# Recoil starter for small petrol engines

**Who needs it**
- Users of generators, pumps and tillers with 160 to 210 cm³ horizontal-shaft engines and no battery. Many are hired out, pulled hard and let go.

**What it must do**
- Crank 4.9 N m with at most 100 N at the handle, own friction and rewind aside.
- Turn the crankshaft at 250 r/min or more for a hand speed of 2 m/s.
- Give 1,100 mm of pull or more, with the drive ready within the first 50 mm.
- Take a 250 N pull against a locked engine or the rope's end.
- Rewind by itself and hold the handle at rest.
- Last 10,000 starts outdoors, in dust, rain and vibration.
- Stay 1 mm or more clear of the cup while the engine runs at 3,600 r/min.
- Pass cooling air through 2,500 mm² or more; no opening may admit a 10 mm ball.
- Offer a grip 60 mm wide or more, for gloves.

**What it fits**
- Three M6 flange bolts (ISO 4162, 13.6 mm flange), 120° apart on a 162 mm circle. The rope's exit must be settable in 60° steps.
- The flywheel's starter cup: bore 56 mm, wall 2 mm, rim 15 mm outside the mounting plane. It has six windows 18 mm wide, from 5 to 14 mm outside that plane.
- Cranking is clockwise, seen from outside. Nothing may pass inside the mounting plane.

**Limits**
- Height above the mounting plane: 40 mm, or 60 mm with the handle.
- Within a 200 mm circle, handle aside.
- Mass: 500 g.

**Business**
- 200,000 a year, at a factory cost of 4 euros or less.
- We are a general small-engine component maker with moulding, die casting, machining, presswork, cold forming, spring making, welding, heat treatment, finishing and assembly. Suppliers cover castings, sintered parts, bearings, fasteners, seals and cordage.

**Design reasoning**

## The hand sets the rope's radius

The force limit needs a rope radius of at least 4,900 / 100 = 49 mm. The speed limit allows at most 2,000 mm/s / 26.2 rad/s = 76 mm. I choose a mean of 59.5 mm. The hard pull then puts 250 × 59.5 = 14,900 N mm into the drive and 250 N sideways into the reel's bearing.

## Options weighed

| Choice | Alternative at the brief's limits | Why it loses | Chosen |
|---|---|---|---|
| Rope radius | 45 mm | 4,900 / 45 = 109 N | 59.5 mm |
| Rope radius | 80 mm | 239 r/min, and the rope lies among the bolts | 59.5 mm |
| Rope winding | One layer, three 4 mm ropes abreast | Groove grows from 8 to 12 mm, and the pull wanders 4 mm from its middle instead of 2 mm, which tilts the reel more | Two layers, two abreast |
| Drive | Pawls always sprung outward | At 3,600 r/min six windows strike each pawl 360 times a second | Pawls swung out only by a pull |
| Housing | Moulded nylon | Lighter, but needs sleeves under the bolts and an insert for the post | Drawn steel with a welded post |
| Reel | Two mouldings joined | A second tool and a joining step | One moulding with side slides |

The cost aim decides the last two rows.

## Stacking everything inside 35 mm

The cup takes the space inside the reel's lower half, so the rewind spring goes above it. Heights from the mounting plane:

- screw head from 1 mm
- friction plate's disc, 5.5 to 7.8 mm
- pawls, 8.2 to 11.2 mm
- rope groove, centred at 17.4 mm
- spring, 23.5 to 30.5 mm
- spring's keeper, 30.6 to 31.1 mm
- top of the cover, 35 mm

A fixed post hangs from the cover's centre panel. The reel bears on 14 mm of it, from 10.8 to 24.8 mm. The rope pulls within 2.5 mm of the middle of that length, so both ends of the bearing share the load.

At the post's weld the moment is 250 × 15.2 = 3,800 N mm. The ring weld's modulus is π × 9² × 1.4 = 356 mm³, which gives 11 MPa.

## Pawls that come out only when pulled

Two pawls pivot in the reel at radius 16.5 mm. A plate below them is pressed against the centre screw's head by a small coil spring, so it lags when the reel starts to turn. Its pegs run along the pawls and swing them out by 32° within 37° of lag. After that the plate slips round with the reel.

On the return the plate lags the other way. Light springs fold the pawls, and two more pegs stand behind their tails to keep them in. Folded, the noses lie at radius 25.2 mm, inside the cup's 28 mm. Deployed, they reach 32 mm, through its 2 mm wall.

On a locked engine each pawl tip takes 14,900 / 2 / 29 = 257 N. The force acts about 16 mm from the pivot and the reel's abutment about 10 mm, so the abutment carries about 410 N. Buttresses thicken the ring behind it.

## A spring that must not brake the reel

The spring is 2.3 m of 0.5 × 7 mm strip. Its rate is 2π × 206,000 × (7 × 0.5³ / 12) / 2,300 = 41 N mm per turn. Wound 5.3 turns from its free shape, it gives about 220 N mm at rest, or 3.7 N at the rope. The stroke adds 3.45 turns, for about 360 N mm.

The spring's inner eye presses sideways as it winds. If it pressed on the turning hub, its friction would oppose the rewind. It therefore bears on a 20 mm collar of the post, which stands still as the eye does. The hub's lip beside it is only 18.8 mm across.

## Where the rope leaves

The rope bends about 30° at the outlet, so the hard pull presses on the edge with 2 × 250 × sin 15° = 130 N. A steel eyelet with 1.2 mm rounded mouths takes this. Its tail is rolled inside the cover and clinches the sheet against a shoulder. Its head only traps the plastic seat, which therefore carries no setting force.

## Pieces, materials and processes

| Piece | Material | Process and what it asks |
|---|---|---|
| Cover | DC01, 0.8 mm | Blanked, drawn, pierced, powder coated after welding; one thickness, bends of 1.6 mm or more |
| Post base | S235, 1.6 mm | Progressive die; relief beside the lanced tab |
| Post | C10C | Cold headed, drilled, tapped; a ring projection for the weld |
| Reel | PA6-GF30 | Injection moulded, two slides for the groove; draft and even walls |
| Return spring | Spring steel | Strip hooked, coiled, blackened and oiled |
| Spring keeper | DC01, 0.5 mm | Blanked, tabs bent down, zinc plated; soft enough to clinch at assembly |
| Pawls | C45 | Stamped, hardened, zinc plated |
| Pawl springs, friction spring | Stainless 301 | Coiled; the friction spring's ends are ground, as the plate turns on one |
| Friction plate | Acetal | Injection moulded; pegs point along the tool's opening |
| Centre screw | 23MnB4 | Headed, thread rolled, hardened, zinc plated |
| Rope guide | C10C | Headed, pierced, plated; a thin tail to roll |
| Seat, handle, insert | PP | Injection moulded; draft, shallow catches |

The rope is bought: braided nylon, 4 mm by 1.5 m. The centre screw's 9 mm shoulder seats on the floor of the post's well, so tightening it never clamps the reel. End float stays at 0.4 mm.

## Putting it together

1. Weld post to base and base into cover, in a jig that centres the post on the bolt holes. Coat the cover with the post masked.
2. Place the seat, pass the eyelet through it and roll its tail.
3. Lay the spring in the reel, set the keeper over it and bend its tabs under the drum's wall. Then knot and wind the rope.
4. Grease post and spring. Lower the reel and turn it until the spring's hook catches the tab.
5. Add pawl springs, pawls, friction spring and plate, and tighten the centre screw with thread lock.
6. Thread the rope through eyelet and handle, knot it and snap in the insert.
7. Hold the rope in the reel's notch and wind on about two and a half turns.

## Check against the brief

- **Hand force:** met; 84 N on the inner layer (58.3 mm), the worse one.
- **Speed:** met; 311 r/min on the outer layer (61.5 mm).
- **Pull:** met; 1,290 mm.
- **Drive ready:** missed at the worst cup position. The pawls are out after 40 mm if windows face them; otherwise they slide along the cup's wall until one does, up to 60° or 64 mm later. The windows' pitch alone uses up more than 50 mm, so I ask the buyer: is a drive that is ready after 104 mm at worst acceptable?
- **250 N, locked engine:** with both pawls caught I estimate 60 to 75 MPa at the abutments, to be tested. Missed if one pawl catches alone: the stress doubles, past the roughly 110 MPa of damp glass-filled nylon, and bruises the abutment. The abutments must be strengthened until they hold one pawl's load with the rope on its outer layer, 2 × 410 × 61.5 / 59.5 = 850 N, in a test; the pawl springs leave little room for this.
- **250 N at the rope's end:** to be tested. The inner knot should stop the pull about two turns before the spring is solid.
- **Rewind:** to be tested. With dry friction of 0.3 I expect 2.3 N of the 3.7 N to remain, before coil and eyelet friction. Whether the spring also holds the handle in its seat under engine vibration isn't shown yet and belongs in the same test.
- **10,000 starts outdoors:** to be tested. Local stress near 1,600 MPa beside the spring's eye may cause a slight set on the first pull. The post and eyelet are not hardened, and the rope's hole in the reel keeps its moulded edge.
- **Clearance to the cup:** to be tested, with only 0.1 mm in hand. The reel's pawl ring clears by 1.5 mm when centred and about 1.4 mm with bearing play. In 7 mm holes the M6 bolts would let the cover shift 0.5 mm, which leaves 0.9 mm. The holes are therefore 6.6 mm, which leaves 1.4 − 0.3 = 1.1 mm but asks for closer piercing. The post's offset from welding and the cup's run-out still come off that. So the starter has to be centred on the cup as the bolts are tightened, and the clearance must be measured on an engine.
- **Air and openings:** met; the face vents pass about 3,000 mm², as do the reel's windows behind them. The widest vent is 7.8 mm.
- **Grip:** met; 69 mm at the crown.
- **Mounting:** met; six bolt holes give the 60° steps. The screw head stops 1 mm outside the mounting plane.
- **Size:** met; 35 mm high, about 53 mm with the handle, and within a 179 mm circle over the rope seat.
- **Mass:** met; the pieces add up to about 465 g, though above my own aim of 400 g.
- **Cost:** not costed. The drawn cover, one-piece reel and headed post serve it; the spring's keeper adds a piece.

Without a keeper the spring could jump out when the reel is lifted off in service. A steel ring on the drum therefore covers it from radius 28 mm outward; the slack turns pack against the drum's wall, outside about 33 mm. Four tabs pass down through the reel's air windows and are bent under that wall. The ring takes 0.5 mm of the 1.6 mm between the drum's top at 30.6 mm and the cover's inside at 32.2 mm. End float and the reel's tilt can take about 0.7 mm more. That leaves 0.4 mm as drawn, but the post's weld ring is drawn before it sinks. Welding lifts post and reel by up to 0.4 mm, which leaves nothing for the cover's flatness. The post's collar must become 0.4 mm longer, which isn't in the model yet, and the running clearance must then be checked.

The stronger abutments are still to be worked out, and the model that follows doesn't have them. It can't be released until they and the longer collar are in, all the tests above have been passed, the clearances at the cup and the keeper have been checked, the cost has been worked out against the 4 euros, and the buyer has accepted the drive.

design.py (build123d, millimetres) builds the pieces and their assembly, and ends with product, the parts list, where each made piece names the folder of its shop programs. Its other words: bodies: what moves as one, the first standing still; joins: how the copies of a body hold; joints: a tree, each at 0 in the pose drawn; flexible: thin and springy; stops: copies that meet at the end of a range; couples: gears, screws, belts and cables; followers: pushed along until they touch; springs: their two ends; cables: drawn only; order: each copy with the way it comes from, and how far; show: about six seconds of the product at work; stands: false if it is held, hung or bolted down; mounted: what a wall, door or bench holds; set: formed after fitting; pushed: stays until it is moved on; part_of: the larger machine; in_place: wound, tied or threaded where it sits; yearly: how many are made in a year; spec: the ratings, loads, sizes and flows of such a product.

FILE: design.py
"""Recoil pull starter for a 168F/170F-class engine. The rim lies on z = 0; the rope turns the reel clockwise, seen from above."""
from functools import cache
from math import acos, asin, atan2, cos, degrees, pi, radians, sin, sqrt, tan

from build123d import *


# Cover
RIM_D, FACE_Z, PANEL_Z = 175, 33, 35
WALL_R, WALL_SLOPE, CORNER_R = 86.3, 29, 6
PANEL_D, PANEL_FOOT_D = 64, 70
BOLTS, BOLT_PCD, BOLT_D = 6, 162, 6.6  # ISO 4162 M6 flange bolts on the engine's fan cover; wider holes would let the reel too near the cup
POCKET_R, POCKET_FLARE, POCKET_DRAFT, POCKET_FOOT_R = 8.2, 33, 7, 1.6  # a flat seat for the bolt's 13.6 mm flange
EDGE_R, BLEND_R, FOOT_R = 4, 2.5, 2
VENTS, VENT_ENDS = 24, [(43.8, 5.7, 5), (56.5, -2.3, 7.8)]  # radius, angle and width of each end
SLOT_H, SLOT_ARC, SLOT_SPREAD = 5.4, 16, 9.8
SLOT_RADII, SLOT_SECTORS = (72, 76.8, 81.6), (30, 90, 210, 270, 330)
OUTLET_R, OUTLET_AT, OUTLET_Z, OUTLET_HEADING = 77.5, 141, 19, 105
HUMP_R, HUMP_DRAFT, NOSE_R, NOSE_DRAFT = 12, 8, 87, 3
SCOOP_R, SCOOP_Z, SCOOP_L, SCOOP_SHIFT, SCOOP_DRAFT = 71.5, 9, 40, 11.5, 6
UNDER = 8  # the pan's form runs on this far below the rim
SHEET = 0.8

# Post and its base
BASE_D, BASE_T, BASE_HOLE_D = 62, 1.6, 11.2  # it nests in the centre panel
TAB_R, TAB_W, TAB_H, TAB_BEND, TAB_RELIEF, TAB_K = 17, 6, 7, 1.6, 1.8, 0.38  # the slack spring's hook can pass between tab and collar
POST_D, POST_END_Z, POST_CHAMFER = 15, 10.4, 0.4  # at its free end; it tapers as the reel's bore does
WELL_D, WELL_Z = 12.2, 16.5  # takes the friction spring; the screw's shoulder seats on its floor
MOUTH_D, MOUTH_L = 6.3, 2  # clears the screw's run-out, so that its shoulder seats
COLLAR_D, COLLAR_T, COLLAR_LEAD = 20, 7.2, 1  # the fixed boss that the spiral spring's eye bears on; its lead-in lifts the eye off the reel
SPIGOT_D, SPIGOT_H, HOLLOW_D, HOLLOW_L = 11, 1.4, 9, 6  # the hollow lightens the collar, beyond the screw's tip
WELD_RING_D, WELD_RING_ROOT, WELD_RING_TIP, WELD_RING_H = 18, 1.4, 0.6, 0.4  # the projection, drawn before the weld sinks it
THREAD_D, THREAD_L, PITCH, PITCH_D = 6, 11, 1, 5.35  # M6, rolled on its pitch diameter

# Reel
REEL_AT, RIM_IN_R, DRUM_R, KNOT_BAR_R = -41.5, 54, 41.4, 48
SPOKES, SPOKE_W, SPOKE_FILLET = 12, 3, 2.5
BRACES, BRACE_W, BRACE_AT, BRACE_SLANT = 4, 2.2, 29, 25
REEL_D, REEL_Z0, REEL_Z1, WALL, DRAFT = 135, 11.4, 23.4, 2.4, 0.6
GROOVE_R, FLANGE_T, NOTCH_D, ROPE_HOLE_D = 56.3, 1.9, 7, 5
DRUM_IN_R, DRUM_Z0, DRUM_Z1 = 38.5, 17.5, 30.6
HUB_D, BORE_D, HUB_Z0, HUB_Z1 = 20.4, 15.15, 8, 24.8
HUB_LIP_D = 18.8  # centres the slack spring's eye for assembly, and runs clear of it once the post's collar is in
RING_R, RING_IN_R, SILL_Z, TIE_Z = 26.5, 23.5, 11.4, 14.2  # inside a starter cup of 56 mm bore
PIVOT_R, PIVOT_D, BOSS_D, BOSS_CORE_D, RIB_T = 16.5, 5.5, 7.5, 3, 2
GATE_AT, EYE_ROOM_R, ABUTMENT_END = -70, 7.3, 7.6

# Pawls, friction plate and centre screw
PAWL_T, PAWL_EYE_R, PAWL_FACE, PAWL_HOLE_D, PAWL_Z, PAWL_CORNER_R = 3, 5.9, 3.5, 5.7, 8.2, 1.2
PAWL_NOSE, PAWL_BACK = [(17, -PAWL_FACE), (24.5, 0)], [(5, 1), (12.2, 2.7)]
PAWL_TAIL, TAIL_W = [(-2.5, 2.8), (-10, 1)], 4.2
PEG_R, PEG_D, PEG_AT, KEEPER_AT, LAG = 17, 4, -70, 30, 37
PEG_Z, PEG_POINT, PEG_TIP_D = 15, 2, 1.2
PLATE_D, PLATE_T, PLATE_Z, PLATE_RIBS, PLATE_RIB_T, PLATE_RIB_H = 52, 2.3, 5.5, 6, 1.4, 2.5
SHOULDER_D, HEAD_D, HEAD_H, HEAD_CHAMFER, SOCKET_AF, SOCKET_DEPTH = 9, 16, 4.5, 2.5, 5, 3

# Springs
STRIP_T, STRIP_W, SPIRAL_TURNS, SPIRAL_R1, SPIRAL_Z = 0.5, 7, 12, 37.6, 23.5
EYE_RADII = [15.1, 15.7]  # the first two half turns close round the post's collar and the tab, so that the tab runs along them into the hook
HOOK_R, HOOK_L, HOOK_RISE, HOOK_AT, HOOK_SLOT = 2.3, 3, 1.1, 250, 2.8
WIRE_D, WIRE_BEND, WIRE_DROP, COIL_R, COIL_PITCH, COIL_TURNS = 0.45, 1, 1.9, 4.3, 0.55, 5
WIRE_HOOK_X, WIRE_TAIL = 6.6, 10
DRAG_WIRE, DRAG_D, DRAG_COILS, DRAG_FREE = 1.1, 11.6, 2.5, 13

# Keeper over the return spring
LID_R, LID_IN_R, LID_T = 41, 28, 0.5
LID_TAB_R, LID_TAB_W, LID_FOOT_R = 42, 5, 39.5
LID_TABS = (51, 159, 231, 339)  # each beside a spoke, so that the keeper can't turn on the reel

# Rope, guide and seat
SEAT_D, SEAT_H, SEAT_BORE = 19.5, 7.5, 14.5
SEAT_FLOOR, SEAT_LEDGE, SEAT_WELL_D, SEAT_HOLE_D = 2, 3.8, 11.4, 9.4
ROPE_D, ROPE_TURNS, ROPE_R = 4, 3, 59.5  # whole turns on the reel, and the mean radius of their two layers
GUIDE_D, GUIDE_BORE, GUIDE_HOLE_D, GUIDE_MOUTH_R = 7, 5.5, 7.4, 1.2
GUIDE_HEAD_D, GUIDE_HEAD_T, GUIDE_SHOULDER_D, GUIDE_ROLL_D, GUIDE_ROLL_T = 11, 1.5, 9.2, 9.8, 0.8

# Handle, measured along the rope from the cover's outlet
GRIP_W, GRIP_T, GRIP_Z0, GRIP_Z1, GRIP_ARCH = 69, 19.5, 28.3, 49, 135
GRIP_DRAFT, GRIP_CORNER_R, GRIP_EDGE_R, GRIP_TWIST = 4.5, 3.5, 2.5, 8
STEM_D0, STEM_D1, NECK_Z, INSERT_W, INSERT_T = 13, 14, 23, 65, 15
GRIP_FLOOR_Z, STEM_BORE, SKIN, KNOT_W, KNOT_FLOOR = 30.8, 7, 2, 14, 4
LEG_T, CATCH, CATCH_Z, CATCH_W = 1.3, 0.6, 34, 5

UP = (Align.CENTER, Align.CENTER, Align.MIN)
DOWN = (Align.CENTER, Align.CENTER, Align.MAX)


def polar(r, angle, z=0):
    return Vector(r * cos(radians(angle)), r * sin(radians(angle)), z)


def slope(angle):
    return tan(radians(angle))


def pawl_angle(lag):
    """The way a pawl points when the plate has lagged so far behind the reel."""
    peg = polar(PEG_R, PEG_AT + lag) - Vector(PIVOT_R, 0)
    return degrees(atan2(peg.Y, peg.X) + asin((PAWL_FACE + PEG_D / 2) / peg.length))


def corner(a, b, c):
    """The angle of a triangle between its sides a and b."""
    return degrees(acos((a ** 2 + b ** 2 - c ** 2) / (2 * a * b)))


# Sizes that follow from those above
OUTLET = Plane(polar(OUTLET_R, OUTLET_AT, OUTLET_Z), x_dir=polar(1, OUTLET_HEADING - 90), z_dir=polar(1, OUTLET_HEADING, slope(WALL_SLOPE)))
SLOT_ANGLES = [sector + side * SLOT_SPREAD for sector in SLOT_SECTORS for side in (-1, 1)]
BASE_Z = PANEL_Z - SHEET - BASE_T
TAB_ROOT, TAB_ARC = TAB_R - BASE_T / 2 - TAB_BEND, pi / 2 * (TAB_BEND + TAB_K * BASE_T)
TAB_FLAT = TAB_ARC + TAB_H - TAB_BEND
POST_L, WELL_L = BASE_Z - WELD_RING_H - POST_END_Z, WELL_Z - POST_END_Z
HOLLOW_FLOOR = POST_L + SPIGOT_H - HOLLOW_L
SHOULDER_L, DRAG_L = WELL_Z - PLATE_Z, WELL_Z - PLATE_Z - PLATE_T
GROOVE_Z = (REEL_Z0 + REEL_Z1) / 2
ROPE_HOLE_Z, KNOT_Z = GROOVE_Z - ROPE_D / 3, GRIP_FLOOR_Z + KNOT_FLOOR
TANGENT = OUTLET_AT + degrees(acos(ROPE_R / OUTLET_R))  # where the rope leaves the groove
WOUND = ROPE_R * radians(360 * ROPE_TURNS + (REEL_AT - TANGENT) % 360)
STROKE = round(WOUND + sqrt(OUTLET_R ** 2 - ROPE_R ** 2) - (OUTLET_R - GROOVE_R), -1)  # until the inner knot faces the outlet
TAIL = Vector(PAWL_TAIL[1])
FOLDED = 180 - corner(PIVOT_R, TAIL.length, RING_IN_R + 0.1 - TAIL_W / 2) - degrees(atan2(TAIL.Y, TAIL.X))  # the tail rests on the reel's ring
DEPLOYED = pawl_angle(LAG) + 0.5
SPIRAL_R0 = TAB_R + HOOK_R + 2 * (EYE_RADII[1] - EYE_RADII[0])
SPIRAL_RADII = [SPIRAL_R0 + (k + 0.5) * (SPIRAL_R1 - SPIRAL_R0) / (2 * SPIRAL_TURNS) for k in range(2 * SPIRAL_TURNS)]
SPIRAL_START, SPIRAL_END = Vector(TAB_R - HOOK_R, HOOK_RISE - HOOK_L, STRIP_W / 2), Vector(SPIRAL_R1 + 2 * HOOK_R, HOOK_L, STRIP_W / 2)
BACK_WAY = (Vector(PAWL_BACK[1]) - Vector(PAWL_BACK[0])).normalized()
WIRE_HOOK = Vector(PAWL_BACK[0]) + BACK_WAY * (WIRE_HOOK_X - PAWL_BACK[0][0]) + BACK_WAY.rotate(Axis.Z, 90) * WIRE_D / 2
WIRE_LEG = sqrt(WIRE_HOOK.length ** 2 - COIL_R ** 2)
WIRE_AT = 180 + degrees(acos((COIL_R + (HUB_D + WIRE_D) / 2 - 0.1) / PIVOT_R))  # the spring's tail lies against the hub
COIL_ARC = 360 * COIL_TURNS + FOLDED - WIRE_AT + degrees(atan2(WIRE_HOOK.Y, WIRE_HOOK.X) - atan2(WIRE_LEG, COIL_R))
COIL_H = COIL_PITCH * COIL_ARC / 360
WIRE_START = Vector(COIL_R, -WIRE_TAIL, COIL_H + WIRE_D / 2)
WIRE_END = WIRE_HOOK.rotate(Axis.Z, FOLDED - WIRE_AT) + Vector(0, 0, WIRE_D / 2 - WIRE_BEND - WIRE_DROP)
CATCH_X = INSERT_W / 2 - (GRIP_Z1 - CATCH_Z) * slope(DRAFT)


def creases(part):
    """The sharp edges, but for those at the foot of the pan's form."""
    sides = {}
    for face in part.faces():
        for edge in face.edges():
            sides.setdefault(edge, []).append(face)
    return [e for e, f in sides.items() if len(f) == 2 and e.bounding_box().max.Z > 1 - UNDER
            and f[0].normal_at(e @ 0.5).get_angle(f[1].normal_at(e @ 0.5)) > 2]


def outlet_hump(inset):
    """The tunnel over the rope; it ends in the flat for the handle's seat."""
    r = HUMP_R - inset
    x, top = OUTLET.origin.X - r / cos(radians(HUMP_DRAFT)), OUTLET_Z + r
    with BuildPart() as hump:
        with BuildSketch(Plane.XZ) as section:
            Polygon((x - (OUTLET_Z + UNDER) * slope(HUMP_DRAFT), -UNDER), (0, -UNDER), (0, top), (x + r * slope(HUMP_DRAFT), top), align=None)
            fillet(section.vertices().group_by(Axis.Y)[-1].sort_by(Axis.X)[0], r)
        extrude(amount=-RIM_D)
        with Locations((0, 0, -UNDER)):
            foot = NOSE_R - inset + UNDER * slope(NOSE_DRAFT)
            Cone(foot, foot - 50 * slope(NOSE_DRAFT), 50, align=UP, mode=Mode.INTERSECT)
        fillet([e for e in creases(hump.part) if e.center().X < -1 and e.center().Y > 1], 2 * EDGE_R - inset)
        split(bisect_by=OUTLET.offset(-inset), keep=Keep.BOTTOM)
        fillet([e for e in creases(hump.part) if e.center().X < -1 and e.center().Y > 1], BLEND_R - inset)
    return hump.part


def outlet_scoop(inset):
    """The hollow in the wall beside the seat."""
    with BuildPart() as scoop:
        with BuildSketch(Plane.XY.offset(SCOOP_Z - inset)):
            with Locations((SCOOP_R - inset, -SCOOP_SHIFT)):
                Rectangle(SCOOP_L, SCOOP_L + 2 * inset, align=(Align.MIN, Align.CENTER))
        extrude(amount=FACE_Z)
        draft(scoop.faces().filter_by(Axis.Z, reverse=True), Plane.XY.offset(SCOOP_Z), -SCOOP_DRAFT)
        fillet(scoop.edges().group_by(Axis.Z)[1], EDGE_R + inset)
        fillet(scoop.edges().group_by(Axis.Z)[0], BLEND_R + inset)
    return scoop.part


def bolt_pocket(inset):
    r = POCKET_R - UNDER * slope(POCKET_DRAFT) + inset / cos(radians(POCKET_DRAFT))
    apex = Vector(BOLT_PCD / 2 - r / sin(radians(POCKET_FLARE)), 0)
    with BuildPart() as pocket:
        with BuildSketch(Plane.XY.offset(-UNDER)) as plan:
            Polygon(apex, apex + polar(40, -POCKET_FLARE), apex + polar(40, POCKET_FLARE), align=None)
            fillet(plan.vertices().sort_by(Axis.X)[0], r)
        extrude(amount=FACE_Z + UNDER)
        draft(pocket.faces().filter_by(Axis.Z, reverse=True), Plane.XY.offset(-UNDER), -POCKET_DRAFT)
    return pocket.part


@cache
def pan(inset):
    """All that lies under the cover's outside (inset 0) or under its inside (inset SHEET)."""
    half = [(WALL_R + (UNDER + inset) * slope(WALL_SLOPE), -UNDER - inset), (WALL_R - FACE_Z * slope(WALL_SLOPE), FACE_Z),
            (PANEL_FOOT_D / 2, FACE_Z), (PANEL_D / 2, PANEL_Z)]
    hump, scoop, pocket = outlet_hump(inset), outlet_scoop(inset), bolt_pocket(inset)
    with BuildPart() as form:
        with BuildSketch(Plane.XZ.rotated((0, 0, SLOT_SECTORS[0]))) as section:
            Polygon(*half, *[(-r, z) for r, z in half[::-1]], align=None)
            fillet([v for v in section.vertices() if v.Y > 0 and abs(v.X) > PANEL_D], CORNER_R)
            fillet([v for v in section.vertices() if abs(v.X) <= PANEL_FOOT_D / 2], BLEND_R)
            if inset:
                offset(amount=-inset)
            split(bisect_by=Plane.YZ)
        revolve(axis=Axis.Z)
        add(scoop, rotation=(0, 0, OUTLET_AT), mode=Mode.SUBTRACT)
        fillet(creases(form.part), EDGE_R + 1 - inset)
        add(hump)
        fillet(creases(form.part), FOOT_R + inset)
        with PolarLocations(0, BOLTS):
            add(pocket, mode=Mode.SUBTRACT)
        fillet(creases(form.part), EDGE_R - inset)
        with Locations((0, 0, SHEET - inset)):
            Cylinder(0.7 * RIM_D, UNDER + SHEET - inset, align=DOWN)
        fillet([e for e in creases(form.part) if e.length < RIM_D], POCKET_FOOT_R + inset)
    return form.part


def vent_outline():
    """A teardrop: two round ends and their tangents."""
    (a, ra), (b, rb) = [(polar(r, angle), w / 2) for r, angle, w in VENT_ENDS]
    way = (b - a).normalized()
    left, right = [way.rotate(Axis.Z, side * degrees(acos((ra - rb) / (b - a).length))) for side in (1, -1)]
    with BuildLine() as outline:
        ThreePointArc(a + left * ra, a - way * ra, a + right * ra)
        Line(a + right * ra, b + right * rb)
        ThreePointArc(b + right * rb, b + way * rb, b + left * rb)
        Line(b + left * rb, a + left * ra)
    return Face(outline.wire())


def slot_outline(r):
    # A round-ended wall slot: the opening that its punch leaves, seen from above. The press leaves its edges along the draw
    half = (SLOT_H * slope(WALL_SLOPE) - SHEET / cos(radians(WALL_SLOPE))) / 2
    tip = half / slope(WALL_SLOPE)
    end = SLOT_ARC / 2 - degrees(tip / r)
    with BuildLine() as outline:
        for side in (1, -1):
            CenterArc((0, 0), r + side * half, -end, 2 * end)
            add(Rot(Z=side * end) * Pos(r) * Rot(Z=90 * side) * Edge.make_ellipse(tip, half, start_angle=-90, end_angle=90))
    return Face(outline.wire())


def make_cover():
    outside, inside, vent, slots = pan(0), pan(SHEET), vent_outline(), [slot_outline(r) for r in SLOT_RADII]
    with BuildPart() as cover:
        add(outside)
        Cylinder(RIM_D / 2, 4 * PANEL_Z, mode=Mode.INTERSECT)
        add(inside, mode=Mode.SUBTRACT)
        with BuildSketch():
            with PolarLocations(0, VENTS):
                add(vent)
            with PolarLocations(BOLT_PCD / 2, BOLTS):
                Circle(BOLT_D / 2)
            with Locations([Rot(Z=angle) for angle in SLOT_ANGLES]):
                add(slots)
        extrude(amount=PANEL_Z, mode=Mode.SUBTRACT)
        with BuildSketch(OUTLET):
            Circle(GUIDE_HOLE_D / 2)
        extrude(amount=3 * SHEET, both=True, mode=Mode.SUBTRACT)
    return cover.part


def tab_window():
    return Pos(TAB_ROOT - TAB_RELIEF / 2) * RectangleRounded(TAB_FLAT + 1.5 * TAB_RELIEF, TAB_W + 2 * TAB_RELIEF, BASE_T / 2, align=(Align.MIN, Align.CENTER))


def make_post_base():
    """Its underside lies on z = 0. The tab anchors the spiral spring."""
    window, x0, x1 = tab_window(), TAB_R - BASE_T / 2, TAB_R + BASE_T / 2
    with BuildPart() as base:
        with BuildSketch():
            Circle(BASE_D / 2)
            Circle(BASE_HOLE_D / 2, mode=Mode.SUBTRACT)
            add(window, mode=Mode.SUBTRACT)
        extrude(amount=BASE_T)
        with BuildSketch(Plane.XZ) as tab:
            Polygon((TAB_ROOT - TAB_RELIEF, 0), (x0, 0), (x0, -TAB_H), (x1, -TAB_H), (x1, BASE_T), (TAB_ROOT - TAB_RELIEF, BASE_T), align=None)
            fillet(tab.vertices().sort_by_distance((x0, 0))[0], TAB_BEND)
            fillet(tab.vertices().sort_by_distance((x1, BASE_T))[0], TAB_BEND + BASE_T)
        extrude(amount=TAB_W / 2, both=True)
    return base.part


def post_profile():
    post, collar, spigot, ring, journal = POST_D / 2, COLLAR_D / 2, SPIGOT_D / 2, WELD_RING_D / 2, POST_L - COLLAR_T
    projection = [(ring + WELD_RING_ROOT / 2, POST_L), (ring + WELD_RING_TIP / 2, POST_L + WELD_RING_H),
                  (ring - WELD_RING_TIP / 2, POST_L + WELD_RING_H), (ring - WELD_RING_ROOT / 2, POST_L)]
    return [(0, WELL_L), (WELL_D / 2, WELL_L), (WELL_D / 2, 0), (post - POST_CHAMFER, 0), (post, POST_CHAMFER), (post + journal * slope(DRAFT), journal),
            (collar - COLLAR_LEAD, journal), (collar, journal + COLLAR_LEAD), (collar, POST_L), *projection,
            (spigot, POST_L), (spigot, POST_L + SPIGOT_H), (HOLLOW_D / 2, POST_L + SPIGOT_H), (HOLLOW_D / 2, HOLLOW_FLOOR), (0, HOLLOW_FLOOR)]


def make_post():
    """Its collar carries the spiral spring's eye; below it the reel's hub runs in grease, down to the pawls."""
    with BuildPart() as post:
        with BuildSketch(Plane.XZ):
            Polygon(*post_profile(), align=None)
        revolve(axis=Axis.Z)
        with Locations(-Plane.XY.offset(WELL_L)):
            CounterBoreHole(THREAD_D / 2, MOUTH_D / 2, MOUTH_L)
    return post.part


def ring_wall(r0, r1, root, tip):
    """Adds to a section a wall that thins from its root to its tip."""
    lean = abs(tip - root) * slope(DRAFT)
    Polygon((r0, root), (r1, root), (r1 - lean, tip), (r0 + lean, tip), align=None)


def reel_windows():
    """The air windows between spokes and braces; the knot lies on +x."""
    with BuildSketch() as windows:
        Circle(RIM_IN_R)
        Circle(DRUM_R, mode=Mode.SUBTRACT)
        with PolarLocations(RIM_IN_R, SPOKES, start_angle=180 / SPOKES):
            Rectangle(RIM_IN_R, SPOKE_W, mode=Mode.SUBTRACT)
        with Locations((-RIM_IN_R, 0)):
            Rectangle(RIM_IN_R, SPOKE_W, mode=Mode.SUBTRACT)
        fillet([v for v in windows.vertices() if Vector(v).length > RIM_IN_R - 1], SPOKE_FILLET)
        with PolarLocations((RIM_IN_R + DRUM_R) / 2, BRACES, start_angle=BRACE_AT):
            Rectangle(DRUM_R / 2, BRACE_W, rotation=BRACE_SLANT, mode=Mode.SUBTRACT)
    return windows.sketch


def rope_hole():
    return Plane((RIM_IN_R - 0.5, 0, ROPE_HOLE_Z), z_dir=(1, 0, 0)) * Cone(ROPE_HOLE_D / 2 - 0.1, ROPE_HOLE_D / 2, ROPE_HOLE_D, align=UP)

def behind_pawl(along, out=0):
    """A point of the reel on the back of a deployed pawl, or so far into the pawl."""
    return Vector(PIVOT_R, 0) + (Vector(PAWL_BACK[0]) + BACK_WAY * along + BACK_WAY.rotate(Axis.Z, -90) * out).rotate(Axis.Z, DEPLOYED)

def make_reel():
    under, windows, hole = REEL_Z1 - WALL, reel_windows(), rope_hole()
    rim, groove = REEL_D / 2, GROOVE_Z - REEL_Z0 - FLANGE_T
    with BuildPart() as reel:
        # Rim with the rope's groove, and spokes
        with BuildSketch(Plane.XZ) as section:
            Polygon((DRUM_R - 1, DRUM_Z0), (DRUM_R + 1, DRUM_Z0), (RIM_IN_R - 1, REEL_Z0), (rim, REEL_Z0), (rim, REEL_Z1), (DRUM_R - 1, REEL_Z1), align=None)
            with Locations((0, GROOVE_Z)):
                Polygon((GROOVE_R, -groove), (rim, -groove - 0.4), (rim, groove + 0.4), (GROOVE_R, groove), align=None, mode=Mode.SUBTRACT)
            fillet([v for v in section.vertices() if v.X == GROOVE_R], 1.5)
        revolve(axis=Axis.Z)
        for window in windows.faces():
            with BuildPart(mode=Mode.SUBTRACT) as core:
                extrude(Pos(Z=REEL_Z1) * window, REEL_Z1, dir=(0, 0, -1))
                draft(core.faces().filter_by(Axis.Z, reverse=True), Plane.XY.offset(REEL_Z1), DRAFT)
        with Locations((KNOT_BAR_R, 0, REEL_Z1)):
            Box(SPOKE_W, 2 * KNOT_BAR_R * slope(180 / SPOKES), WALL, align=DOWN)
        add(hole, mode=Mode.SUBTRACT)
        with Locations((-rim, 0, GROOVE_Z)):  # the notch holds the rope while the spring is tensioned
            Cylinder(NOTCH_D / 2, GROOVE_Z, align=DOWN, mode=Mode.SUBTRACT)
        # Spring drum, hub and pawl ring, on one floor
        with BuildSketch(Plane.XZ) as section:
            Polygon((0, under), (DRUM_R - 1, under), (DRUM_R - 1, REEL_Z1), (0, REEL_Z1), align=None)
            ring_wall(DRUM_IN_R, DRUM_R, REEL_Z1, DRUM_Z1)
            ring_wall(DRUM_IN_R, DRUM_R - 0.5, under, DRUM_Z0)
            ring_wall(RING_IN_R, RING_R, under, HUB_Z0)
            ring_wall(0, HUB_LIP_D / 2, REEL_Z1, HUB_Z1)
            ring_wall(0, HUB_D / 2, under, HUB_Z0)
            fillet([v for v in section.vertices() if v.Y in (under, REEL_Z1) and 0 < v.X <= DRUM_IN_R], WALL / 4)
            Polygon((0, HUB_Z0), (BORE_D / 2, HUB_Z0), (BORE_D / 2 + (HUB_Z1 - HUB_Z0) * slope(DRAFT), HUB_Z1), (0, HUB_Z1), align=None, mode=Mode.SUBTRACT)
        revolve(axis=Axis.Z)
        with BuildSketch(Plane.XY.offset(REEL_Z1)):  # slot for the spring's outer hook
            with PolarLocations(DRUM_R - 1, 1, start_angle=HOOK_AT), Locations((0, -HOOK_SLOT)):
                Rectangle(3 * WALL, HOOK_SLOT)
        extrude(amount=DRUM_Z1, taper=-DRAFT, mode=Mode.SUBTRACT)
        # Two pairs of ribs stop the plate's pegs; a third ties the pawls' bosses
        beside = degrees(asin((PEG_D + RIB_T - 0.15) / 2 / PEG_R))
        for start, bottom in ((PEG_AT - beside, SILL_Z), (KEEPER_AT + LAG + beside, SILL_Z), (0, TIE_Z)):
            with BuildSketch(Plane.XY.offset(under)):
                with PolarLocations(PEG_R, 2, start_angle=start):
                    Rectangle(RING_R - HUB_D / 2 - 1, RIB_T)
            extrude(amount=bottom - under, taper=DRAFT)
        with Locations((0, 0, SILL_Z)), PolarLocations(PIVOT_R, 2):
            Cone(BOSS_D / 2, BOSS_D / 2 + 0.15, under - SILL_Z, align=UP)
            Cylinder(PIVOT_D / 2, SILL_Z - HUB_Z0, align=DOWN)
        with Locations((0, 0, REEL_Z1)), PolarLocations(PIVOT_R, 2):
            Cone(BOSS_CORE_D / 2, BOSS_CORE_D / 2 + 0.2, under - SILL_Z, align=DOWN, mode=Mode.SUBTRACT)
        with BuildSketch(Plane.XY.offset(under)):  # buttresses, down from the floor, thicken the ring behind the pawls
            with PolarLocations(0, 2):
                Polygon(behind_pawl(0, 1.2), behind_pawl(7, 1.2), polar(RING_IN_R + 1, -5), align=None)
            with PolarLocations(PIVOT_R, 2):
                Circle(EYE_ROOM_R, mode=Mode.SUBTRACT)
        extrude(amount=HUB_Z0 - under, taper=DRAFT)
        with BuildSketch(Plane.XY.offset(SILL_Z)), PolarLocations(0, 2):  # gates for the pawls; one side is the abutment, with a blunt outer edge
            edge = behind_pawl(ABUTMENT_END)
            Polygon(polar(RING_IN_R - 3, GATE_AT), polar(RING_R + 3, GATE_AT), 1.2 * edge, edge, behind_pawl(0), align=None)
        extrude(amount=-SILL_Z, mode=Mode.SUBTRACT)
    return reel.part


def make_return_spring():
    """A flat spiral of half turns, clockwise from its inner hook and eye, drawn with its preload; it runs in grease."""
    with BuildPart() as spring:
        with BuildSketch():
            with BuildLine():
                strip = Line((SPIRAL_START.X, SPIRAL_START.Y), (SPIRAL_START.X, HOOK_RISE))
                strip = JernArc(strip @ 1, strip % 1, HOOK_R, -180)
                strip = Line(strip @ 1, (TAB_R + HOOK_R, 0))
                for radius in EYE_RADII + SPIRAL_RADII:
                    strip = JernArc(strip @ 1, strip % 1, radius, -180)
                strip = JernArc(strip @ 1, strip % 1, HOOK_R, 180)
                Line(strip @ 1, (SPIRAL_END.X, SPIRAL_END.Y))
            trace(line_width=STRIP_T)
        extrude(amount=STRIP_W)
    return spring.part


def make_spring_keeper():
    """Its underside lies on z = 0, on the reel's drum. The tabs pass through the air windows; they are drawn clinched under the drum's wall."""
    drop = DRUM_Z1 - DRUM_Z0
    with BuildPart() as tab:
        with BuildSketch(Plane.XZ) as section:
            Polygon((LID_R - 1, 0), (LID_TAB_R, 0), (LID_TAB_R, -drop), (LID_FOOT_R, -drop), (LID_FOOT_R, -drop - LID_T),
                    (LID_TAB_R + LID_T, -drop - LID_T), (LID_TAB_R + LID_T, LID_T), (LID_R - 1, LID_T), align=None)
            fillet([v for v in section.vertices() if v.X == LID_TAB_R], LID_T)
            fillet(section.vertices().group_by(Axis.X)[-1], 2 * LID_T)
        extrude(amount=LID_TAB_W / 2, both=True)
    with BuildPart() as keeper:
        with BuildSketch():
            Circle(LID_R)
            Circle(LID_IN_R, mode=Mode.SUBTRACT)
        extrude(amount=LID_T)
        with Locations([Rot(Z=angle) for angle in LID_TABS]):
            add(tab.part)
    return keeper.part


def pawl_outline():
    """The pivot is the origin. The peg bears on the straight face, the cup on the nose, the abutment on the back, the keeper on the tail."""
    with BuildSketch() as outline:
        Circle(PAWL_EYE_R)
        Polygon((0, -PAWL_FACE), *PAWL_NOSE, *PAWL_BACK[::-1], (0, 0), align=None)
        SlotArc(Edge.make_line(*PAWL_TAIL), TAIL_W)
        fillet([v for v in outline.vertices() if v.X > TAIL.X + TAIL_W / 2 and abs(v.Y) > 0.1 or v.X > PAWL_EYE_R], PAWL_CORNER_R)
    return outline.sketch


def make_pawl():
    with BuildPart() as pawl:
        extrude(pawl_outline(), PAWL_T, dir=(0, 0, 1))
        Hole(PAWL_HOLE_D / 2)
    return pawl.part


def make_pawl_spring():
    """Round the pawl's boss, on the pawl's top: the tail bears on the reel's hub, the hook on the pawl's back."""
    coil = Helix(COIL_PITCH, COIL_H, COIL_R, (0, 0, WIRE_START.Z), (0, 0, -1), lefthand=True).rotate(Axis.Z, 180).edge()
    arcs = 4 * COIL_TURNS
    with BuildPart() as spring:
        with BuildLine() as legs:
            tail = Line(coil @ 0 - (coil % 0) * WIRE_TAIL, coil @ 0)
            knee = coil @ 1 + (coil % 1) * WIRE_LEG
            FilletPolyline(coil @ 1, knee, knee - Vector(0, 0, WIRE_BEND + WIRE_DROP), radius=WIRE_BEND)
        with BuildSketch(Plane(tail @ 0, z_dir=tail % 0)):
            Circle(WIRE_D / 2)
        sweep(path=Wire(legs.edges() + [coil.trim(k / arcs, (k + 1) / arcs) for k in range(arcs)]), clean=False)
    return spring.part


def make_friction_plate():
    """Its underside lies on z = 0. Two pegs swing the pawls out, two keep them folded by their tails; the spigot runs in the reel's hub."""
    rim, hole = PLATE_D / 2, SHOULDER_D / 2 + 0.15
    with BuildPart() as plate:
        with BuildSketch(Plane.XZ) as section:
            Polygon((hole, 0), (rim, 0), (rim, PLATE_T), (hole, PLATE_T), align=None)
            ring_wall(rim - RIB_T, rim, 0, -PLATE_RIB_H)
            ring_wall(WELL_D / 2, BORE_D / 2 - 0.15, PLATE_T, POST_END_Z - PLATE_Z - 0.6)
            fillet([v for v in section.vertices() if v.Y in (0, PLATE_T) and hole < v.X < rim], 0.3)
        revolve(axis=Axis.Z)
        with BuildSketch():
            with PolarLocations(HEAD_D / 2 + 1, PLATE_RIBS):
                Rectangle(rim - HEAD_D / 2 - RIB_T, PLATE_RIB_T, align=(Align.MIN, Align.CENTER))
        extrude(amount=-PLATE_RIB_H, taper=DRAFT)
        for start in (PEG_AT, KEEPER_AT):  # pointed, to find their way past the pawls
            with Locations((0, 0, PEG_Z - PLATE_Z - PEG_POINT)), PolarLocations(PEG_R, 2, start_angle=start):
                Cone(PEG_D / 2, PEG_D / 2 - 0.05, PEG_Z - PEG_POINT - PLATE_Z - PLATE_T, align=DOWN)
                Cone(PEG_D / 2 - 0.05, PEG_TIP_D / 2, PEG_POINT, align=UP)
    return plate.part


def make_friction_spring():
    with BuildPart() as spring:
        Cylinder(DRAG_D / 2, DRAG_L, align=UP)
        Hole(DRAG_D / 2 - DRAG_WIRE)
    return spring.part


def screw_profile(shank_d):
    head, tip = HEAD_D / 2, SHOULDER_L + THREAD_L
    return [(0, -HEAD_H), (head - HEAD_CHAMFER, -HEAD_H), (head, HEAD_CHAMFER - HEAD_H), (head, 0), (SHOULDER_D / 2, 0), (SHOULDER_D / 2, SHOULDER_L),
            (PITCH_D / 2, SHOULDER_L), (PITCH_D / 2, SHOULDER_L + PITCH), (shank_d / 2, SHOULDER_L + 1.3 * PITCH),
            (shank_d / 2, tip - 0.6 * PITCH), (shank_d / 2 - 0.6 * PITCH, tip), (0, tip)]


def make_centre_screw():
    with BuildPart() as screw:
        with BuildSketch(Plane.XZ):
            Polygon(*screw_profile(THREAD_D), align=None)
        revolve(axis=Axis.Z)
        with BuildSketch(Plane.XY.offset(-HEAD_H)):
            RegularPolygon(SOCKET_AF / 2, 6, major_radius=False)  # 5 mm hexagon key
        extrude(amount=SOCKET_DEPTH, mode=Mode.SUBTRACT)
    return screw.part


def make_rope_guide(rolled=True):
    """A shouldered eyelet: its tail is rolled over inside the cover and clinches the sheet against the shoulder; its head only traps the seat."""
    bore, shank, shoulder, head, roll = GUIDE_BORE / 2, GUIDE_D / 2, GUIDE_SHOULDER_D / 2, GUIDE_HEAD_D / 2, GUIDE_ROLL_D / 2
    top, end = SEAT_FLOOR + GUIDE_HEAD_T, -SHEET - GUIDE_ROLL_T
    if rolled:
        tail = [(shank, -SHEET), (roll, -SHEET), (roll, end), (bore, end)]
    else:
        end -= GUIDE_ROLL_T * (roll ** 2 - shank ** 2) / (shank ** 2 - bore ** 2) - 0.5
        tail = [(shank, end), (bore, end)]
    with BuildPart() as guide:
        with BuildSketch(Plane.XZ) as section:
            Polygon((bore, top), (head, top), (head, SEAT_FLOOR), (shoulder, SEAT_FLOOR), (shoulder, 0), (shank, 0), *tail, align=None)
            fillet(section.vertices().group_by(Axis.Y)[-1], GUIDE_MOUTH_R)
            if rolled:
                mouth, rim = section.vertices().group_by(Axis.Y)[0].sort_by(Axis.X)
                fillet(mouth, GUIDE_MOUTH_R)
                fillet(section.vertices().sort_by_distance(rim)[0], GUIDE_ROLL_T / 2)
        revolve(axis=Axis.Z)
    return guide.part


def make_handle_seat():
    with BuildPart() as seat:
        with BuildSketch(Plane.XZ) as section:
            Polygon((SEAT_HOLE_D / 2, 0), (SEAT_D / 2, 0), (SEAT_D / 2 - 0.15, SEAT_H), (SEAT_BORE / 2, SEAT_H), (SEAT_BORE / 2 - 0.2, SEAT_LEDGE),
                    (SEAT_WELL_D / 2, SEAT_LEDGE), (SEAT_WELL_D / 2 - 0.1, SEAT_FLOOR), (SEAT_HOLE_D / 2, SEAT_FLOOR), align=None)
            fillet([v for v in section.vertices() if v.Y == SEAT_H or v.X == SEAT_D / 2], 0.8)
            fillet([v for v in section.vertices() if v.X == SEAT_BORE / 2 - 0.2], 0.3)
        revolve(axis=Axis.Z)
    return seat.part


def arch(drop=0):
    """The disc whose top is the handle's arched crown, or lies so far under it."""
    return Pos(0, GRIP_Z1 - GRIP_ARCH) * Rot(Z=-90) * Circle(GRIP_ARCH - drop, mode=Mode.PRIVATE)


def grip_taper(width, thickness, corner, z0):
    """A block from z0 up past the crown; the sizes hold at the crown's height."""
    with BuildPart() as block:
        with BuildSketch(Plane.XY.offset(z0)):
            Rectangle(width, thickness)
        extrude(amount=GRIP_Z1 + 1 - z0)
        draft(block.faces().filter_by(Axis.Y), Plane.XY.offset(GRIP_Z1), -GRIP_DRAFT)
        draft(block.faces().filter_by(Axis.X), Plane.XY.offset(GRIP_Z1), -DRAFT)
        if corner:
            fillet(block.edges().group_by(Axis.Z)[1], corner)
    return block.part


def catch_windows():
    """The steel that forms the catches comes up through these."""
    with BuildPart() as windows:
        with BuildSketch(Plane.XY.offset(NECK_Z)):
            with PolarLocations(CATCH_X - 0.65, 2):
                Rectangle(2.4, CATCH_W + 1.5)
        extrude(amount=CATCH_Z - NECK_Z, taper=3)
    return windows.part


def make_handle():
    sides, hollow, windows = grip_taper(2 * GRIP_W, GRIP_T, 0, 0), grip_taper(INSERT_W, INSERT_T, 0.8, GRIP_FLOOR_Z), catch_windows()
    half = [(STEM_D1 / 2 - 0.5, NECK_Z), (STEM_D1 / 2 + 1.5, GRIP_Z0), (GRIP_W / 2 - 0.5, GRIP_Z0), (GRIP_W / 2, GRIP_Z1)]
    with BuildPart() as handle:
        with BuildSketch(Plane.XZ) as tee:
            Polygon(*half, *[(-x, z) for x, z in half[::-1]], align=None)
            fillet([v for v in tee.vertices() if v.Y < GRIP_Z1], GRIP_CORNER_R)
            add(arch(), mode=Mode.INTERSECT)
        extrude(amount=GRIP_T, both=True)
        add(sides, mode=Mode.INTERSECT)
        crown = handle.faces().sort_by(Axis.Z)[-1].edges()
        fillet([e for e in creases(handle.part) if e not in crown], GRIP_EDGE_R)
        fillet(handle.faces().sort_by(Axis.Z)[-1].edges(), 1)
        with Locations((0, 0, SEAT_LEDGE)):
            Cone(STEM_D0 / 2, STEM_D1 / 2, GRIP_Z0 - SEAT_LEDGE, align=UP)
            Cone(STEM_BORE / 2, STEM_BORE / 2 + 1, GRIP_FLOOR_Z - SEAT_LEDGE, align=UP, mode=Mode.SUBTRACT)
        add(hollow, mode=Mode.SUBTRACT)
        with BuildSketch(Plane.XY.offset(NECK_Z)):
            Ellipse(STEM_BORE / 2 + 0.2, STEM_BORE / 2)
        with BuildSketch(Plane.XY.offset(GRIP_FLOOR_Z + 0.1)):
            Ellipse(KNOT_W / 2 + 0.5, STEM_BORE / 2 + 1.8)
        loft(mode=Mode.SUBTRACT)
        with BuildSketch(Plane.XZ):  # catches with their lead-ins
            Polygon((CATCH_X - CATCH, CATCH_Z), (CATCH_X + 0.3, CATCH_Z), (CATCH_X + 0.3, CATCH_Z + 3.5), (CATCH_X - CATCH, CATCH_Z + 0.6), align=None)
            mirror(about=Plane.YZ)
        extrude(amount=CATCH_W / 2, both=True)
        add(windows, mode=Mode.SUBTRACT)
    return handle.part


def rope_slot():
    """The rope is laid into the insert from one side."""
    r = ROPE_D / 2 + 0.1
    with BuildPart() as slot:
        with BuildSketch(Plane.XY.offset(GRIP_FLOOR_Z - 1)) as plan:
            Polygon((-r, -r), (r, -r), (r + 0.6, INSERT_T / 2), (-r - 0.6, INSERT_T / 2), align=None)
            fillet(plan.vertices().group_by(Axis.Y)[0], ROPE_D / 2)
        extrude(amount=KNOT_FLOOR + 2)
    return slot.part


def make_handle_insert():
    """It closes the handle's top, carries the knot and snaps under the two catches."""
    room, slot = grip_taper(INSERT_W + 0.4, INSERT_T - 0.2, 1.4, NECK_Z), rope_slot()
    leg, barb = CATCH_X - CATCH - 0.1, CATCH_Z - 0.1
    with BuildPart() as insert:
        with BuildSketch(Plane.XZ):
            with Locations((0, GRIP_FLOOR_Z)):
                Rectangle(INSERT_W - 0.4, GRIP_Z1, align=(Align.CENTER, Align.MIN))
            add(arch(SKIN), mode=Mode.SUBTRACT)
            with Locations((0, GRIP_FLOOR_Z)):
                Rectangle(KNOT_W + 2 * LEG_T, GRIP_Z1, align=(Align.CENTER, Align.MIN))
            Polygon((leg - LEG_T, GRIP_FLOOR_Z + 0.4), (leg, GRIP_FLOOR_Z + 0.4), (leg + CATCH, barb - 0.6), (leg + CATCH, barb),
                    (leg, barb), (leg, GRIP_Z1), (leg - LEG_T, GRIP_Z1), align=None)
            mirror(about=Plane.YZ)
            add(arch(), mode=Mode.INTERSECT)
            with Locations((0, KNOT_Z)):
                RectangleRounded(KNOT_W, GRIP_Z1 - SKIN - KNOT_Z - 0.3, 1, align=(Align.CENTER, Align.MIN), mode=Mode.SUBTRACT)
        extrude(amount=INSERT_T / 2)
        draft(insert.faces().filter_by(Axis.Y, reverse=True), Plane.XZ, DRAFT)
        with BuildSketch(Plane.XZ):  # webs, clear of the legs
            with Locations((KNOT_W / 2 + 1, GRIP_FLOOR_Z)):
                Rectangle(leg - LEG_T - KNOT_W / 2 - 3, GRIP_Z1, align=(Align.MIN, Align.MIN))
            mirror(about=Plane.YZ)
            add(arch(SKIN / 2), mode=Mode.INTERSECT)
        extrude(amount=LEG_T / 2)
        mirror(about=Plane.XZ)
        add(room, mode=Mode.INTERSECT)
        add(slot, mode=Mode.SUBTRACT)
    return insert.part


def make_knot():
    # An overhand knot on the rope, which runs along z
    with BuildPart() as knot:
        Cylinder(ROPE_D / 2, 2 * ROPE_D - 1, align=UP)
        with Locations((0, 0, ROPE_D / 2)):
            Torus(0.6 * ROPE_D, ROPE_D / 2)
    return knot.part


def make_rope():
    knot, first = make_knot(), GROOVE_R + ROPE_D / 2
    with BuildPart() as rope:
        with BuildSketch(Plane.XZ):
            with Locations((first, GROOVE_Z)), Locations((0, -0.48 * ROPE_D), (0, 0.48 * ROPE_D), (0.8 * ROPE_D, 0)):
                Circle(ROPE_D / 2)
        revolve(axis=Axis.Z)
        with Locations(Plane((RIM_IN_R - 0.2, 0, ROPE_HOLE_Z), z_dir=(-1, 0, 0))):
            Cylinder(ROPE_D / 2 - 0.2, first - RIM_IN_R + 0.2, align=DOWN)
            add(knot)
    return rope.part


REEL = Rot(Z=REEL_AT)
ANCHOR = Rot(Z=REEL_AT + HOOK_AT)
SPIRAL = ANCHOR * Pos(Z=SPIRAL_Z)
PIVOTS = [Rot(Z=REEL_AT + a) * Pos(PIVOT_R, 0, PAWL_Z) for a in (0, 180)]
COILS = [pivot * Pos(Z=PAWL_T) * Rot(Z=WIRE_AT) for pivot in PIVOTS]
GRIP = OUTLET.location * Rot(Z=GRIP_TWIST)

if __name__ == "__main__":
    pawl, pawl_spring = make_pawl(), make_pawl_spring()
    assembly = Compound(children=[
        Location() * make_cover(),  # Cover-1
        ANCHOR * Pos(Z=BASE_Z) * make_post_base(),  # Post base-1
        Pos(Z=POST_END_Z) * make_post(),  # Post-1
        OUTLET.location * make_handle_seat(),  # Handle seat-1
        OUTLET.location * make_rope_guide(),  # Rope guide-1
        REEL * make_reel(),  # Reel-1
        REEL * make_rope(),  # Rope-1
        SPIRAL * make_return_spring(),  # Return spring-1
        REEL * Pos(Z=DRUM_Z1) * make_spring_keeper(),  # Spring keeper-1
        *[pivot * Rot(Z=FOLDED) * pawl for pivot in PIVOTS],  # Pawl
        *[coil * pawl_spring for coil in COILS],  # Pawl spring
        Pos(Z=PLATE_Z + PLATE_T) * make_friction_spring(),  # Friction spring-1
        REEL * Pos(Z=PLATE_Z) * make_friction_plate(),  # Friction plate-1
        Pos(Z=PLATE_Z) * make_centre_screw(),  # Centre screw, thread lock-1
        GRIP * make_handle(),  # Handle-1
        GRIP * make_handle_insert(),  # Handle insert-1
        GRIP * Pos(Z=KNOT_Z) * make_knot(),  # Rope knot-1
    ])


def at(place, point=(0, 0, 0)):
    return (place * Pos(point)).position


PULL, Z, BELOW = OUTLET.z_dir, [0, 0, 1], [0, 0, -1]
ROPE = "braided nylon starter rope 4 mm x 1.5 m"
TORQUE, HARD_PULL = 4900, 250  # N mm to crank the engine; N of a hand against a locked engine or the rope's end

product = {
    "name": "Recoil pull starter",
    "yearly": 200000,
    "part_of": "petrol engine",
    "stands": False,
    "mounted": ["Cover-1"],

    "pieces": {
        "Cover": {"folder": "cover", "material": "steel DC01", "finish": "#dc5414 paint"},
        "Post base": {"folder": "post_base", "material": "mild steel S235", "finish": "#dc5414 paint"},
        "Post": {"folder": "post", "material": "cold-heading steel C10C", "finish": "steel",
                 "threads": [{"male": False, "d": THREAD_D, "pitch": PITCH, "from": [0, 0, WELL_L + MOUTH_L], "to": [0, 0, HOLLOW_FLOOR]}]},
        "Handle seat": {"folder": "handle_seat", "material": "PP", "finish": "#232426 plastic"},
        "Rope guide": {"folder": "rope_guide", "material": "cold-heading steel C10C", "finish": "zinc steel", "set": True},
        "Reel": {"folder": "reel", "material": "PA6-GF30", "finish": "#8f7648 plastic"},
        "Rope": {"bought": ROPE, "material": "nylon cord", "finish": "#e3d8c0 fabric", "grams": 14},
        "Return spring": {"folder": "return_spring", "material": "spring steel", "finish": "blackened steel", "flexible": True},
        "Spring keeper": {"folder": "spring_keeper", "material": "steel DC01", "finish": "zinc steel", "set": True},
        "Pawl": {"folder": "pawl", "material": "steel C45", "finish": "zinc steel"},
        "Pawl spring": {"folder": "pawl_spring", "material": "stainless spring steel 301", "finish": "stainless steel", "flexible": True},
        "Friction spring": {"folder": "friction_spring", "material": "stainless spring steel 301", "finish": "stainless steel"},
        "Friction plate": {"folder": "friction_plate", "material": "acetal (POM)", "finish": "black plastic"},
        "Centre screw, thread lock": {"folder": "centre_screw", "material": "bolt steel 23MnB4", "finish": "zinc steel",
                                      "threads": [{"male": True, "d": THREAD_D, "pitch": PITCH, "from": [0, 0, SHOULDER_L + PITCH], "to": [0, 0, SHOULDER_L + THREAD_L]}]},
        "Handle": {"folder": "handle", "material": "PP", "finish": "#232426 plastic"},
        "Handle insert": {"folder": "handle_insert", "material": "PP", "finish": "#232426 plastic"},
        "Rope knot": {"bought": ROPE, "material": "nylon cord", "finish": "#e3d8c0 fabric", "grams": 1},  # the outer end of the same rope
    },
    "bodies": {
        "frame": ["Cover-1"],
        "reel": ["Reel-1", "Rope-1", "Spring keeper-1"],
        "plate": ["Friction plate-1"],
        "pawl 1": ["Pawl-1"],
        "pawl 2": ["Pawl-2"],
        "handle": ["Handle-1", "Handle insert-1", "Rope knot-1"],
    },
    "joins": [
        ["Post base-1", "Cover-1", "weld"],  # six resistance welds at the base's rim, in a jig that centres the post on the bolt holes
        ["Post-1", "Post base-1", "weld"],  # projection weld, by the ring on the post's collar
        ["Rope guide-1", "Handle seat-1", "stake"],
        ["Rope guide-1", "Cover-1", "stake"],
        ["Rope-1", "Reel-1", "linked"],  # knotted behind the rim
        ["Spring keeper-1", "Reel-1", "stake"],  # its four tabs are bent under the drum's wall
        ["Handle insert-1", "Handle-1", "snap"],
    ],
    "joints": [
        {"name": "pull", "type": "slide", "on": "frame", "moves": "handle", "at": OUTLET.origin, "axis": PULL, "range": [0, STROKE]},
        {"name": "reel", "type": "hinge", "on": "frame", "moves": "reel", "at": [0, 0, REEL_Z1], "axis": BELOW},
        {"name": "lag", "type": "hinge", "on": "reel", "moves": "plate", "at": [0, 0, HUB_Z0], "axis": Z, "range": [0, LAG]},
        *[{"name": f"pawl {k}", "type": "hinge", "on": "reel", "moves": f"pawl {k}", "at": at(pivot), "axis": Z, "range": [0, DEPLOYED - FOLDED]}
          for k, pivot in enumerate(PIVOTS, 1)],
    ],
    "stops": [
        {"joint": "pull", "at": 0, "between": ["Handle-1", "Handle seat-1"]},
        {"joint": "lag", "at": 0, "between": ["Friction plate-1", "Reel-1"]},
        {"joint": "lag", "at": LAG, "between": ["Friction plate-1", "Reel-1"]},
        *[{"joint": f"pawl {k}", "at": 0, "between": [f"Pawl-{k}", "Reel-1"]} for k in (1, 2)],
    ],
    "couples": [{"follows": "reel", "drive": "pull", "ratio": degrees(1 / ROPE_R), "cable": True}],  # one ratio for both layers of rope
    "followers": [{"joint": f"pawl {k}", "between": [f"Pawl-{k}", "Friction plate-1"], "pushed": True} for k in (1, 2)],
    "springs": [
        {"copy": "Return spring-1", "from": ["frame", at(SPIRAL, SPIRAL_START)], "to": ["reel", at(SPIRAL, SPIRAL_END)]},
        {"copy": "Friction spring-1", "from": ["frame", [0, 0, WELL_Z]], "to": ["plate", [0, 0, PLATE_Z + PLATE_T]]},
        *[{"copy": f"Pawl spring-{k}", "from": ["reel", at(coil, WIRE_START)], "to": [f"pawl {k}", at(coil, WIRE_END)]} for k, coil in enumerate(COILS, 1)],
    ],
    "cables": [{"d": ROPE_D, "finish": "#e3d8c0 fabric", "through": [
        ["reel", polar(ROPE_R, TANGENT + 20, GROOVE_Z), polar(1, TANGENT - 70)],
        ["frame", polar(ROPE_R, TANGENT, GROOVE_Z), polar(1, TANGENT - 90)],
        ["frame", at(GRIP, (0, 0, -SHEET - GUIDE_ROLL_T)), PULL],
        ["handle", at(GRIP, (0, 0, KNOT_Z)), PULL]]}],
    "order": [
        {"put": ["Cover-1"]},
        {"group": "post", "steps": [{"put": ["Post base-1"]}, {"put": ["Post-1"], "from": BELOW, "travel": 15}]},
        {"put": ["@post"], "from": BELOW, "travel": 45},
        {"put": ["Handle seat-1"], "from": PULL, "travel": 30},
        {"put": ["Rope guide-1"], "from": PULL, "travel": 30},
        {"group": "reel", "steps": [{"put": ["Reel-1"]}, {"put": ["Return spring-1"], "from": Z, "travel": 15},
                                    {"put": ["Spring keeper-1"], "from": Z, "travel": 25}, {"put": ["Rope-1"], "in_place": "wound"}]},
        {"put": ["@reel"], "from": BELOW, "travel": 45},  # post and spring greased; turned until the slack spring's inner hook catches the tab
        {"put": ["Pawl spring-1", "Pawl spring-2"], "from": BELOW, "travel": 25},
        {"put": ["Pawl-1", "Pawl-2"], "from": BELOW, "travel": 25},  # their springs lay their tails against the ring
        {"put": ["Friction spring-1"], "from": BELOW, "travel": 25},
        {"put": ["Friction plate-1"], "from": BELOW, "travel": 25},  # turned until its pegs drop between pawls and ribs
        {"put": ["Centre screw, thread lock-1"], "from": BELOW, "travel": 35},
        {"put": ["Handle-1"], "from": PULL, "travel": 30},  # the rope is first threaded through eyelet and handle
        {"group": "insert", "steps": [{"put": ["Handle insert-1"]}, {"put": ["Rope knot-1"], "in_place": "tied"}]},
        {"put": ["@insert"], "from": PULL, "travel": 30},
        # Last, the rope is laid in the reel's notch and the spring is wound about two and a half turns; it is drawn so from the start
    ],
    "show": [
        {"move": {"pull": radians(LAG) * ROPE_R, "lag": LAG}, "seconds": 1.2},
        {"move": {"pull": STROKE / 2}, "seconds": 1.6},
        {"move": {"pull": STROKE / 2 - radians(LAG) * ROPE_R, "lag": 0}, "seconds": 0.8},
        {"move": {"pull": 0}, "seconds": 2.4},
    ],
    "spec": {
        "grams": 400,
        "mates": [["Cover-1", f"PCD {BOLT_PCD}"]],
        "work": [{"drive": "pull", "by": "arm", "out": "reel", "travel": degrees(STROKE / ROPE_R), "newtons": TORQUE}],
        "loads": [{"joint": "reel", "newton_metres": HARD_PULL * ROPE_R / 1000}, {"on": "Handle-1", "newtons": HARD_PULL, "way": PULL},
                  {"on": "Post-1", "newtons": HARD_PULL, "way": polar(1, TANGENT - 90), "at": polar(POST_D / 2, TANGENT + 90, GROOVE_Z)}],
    },
}
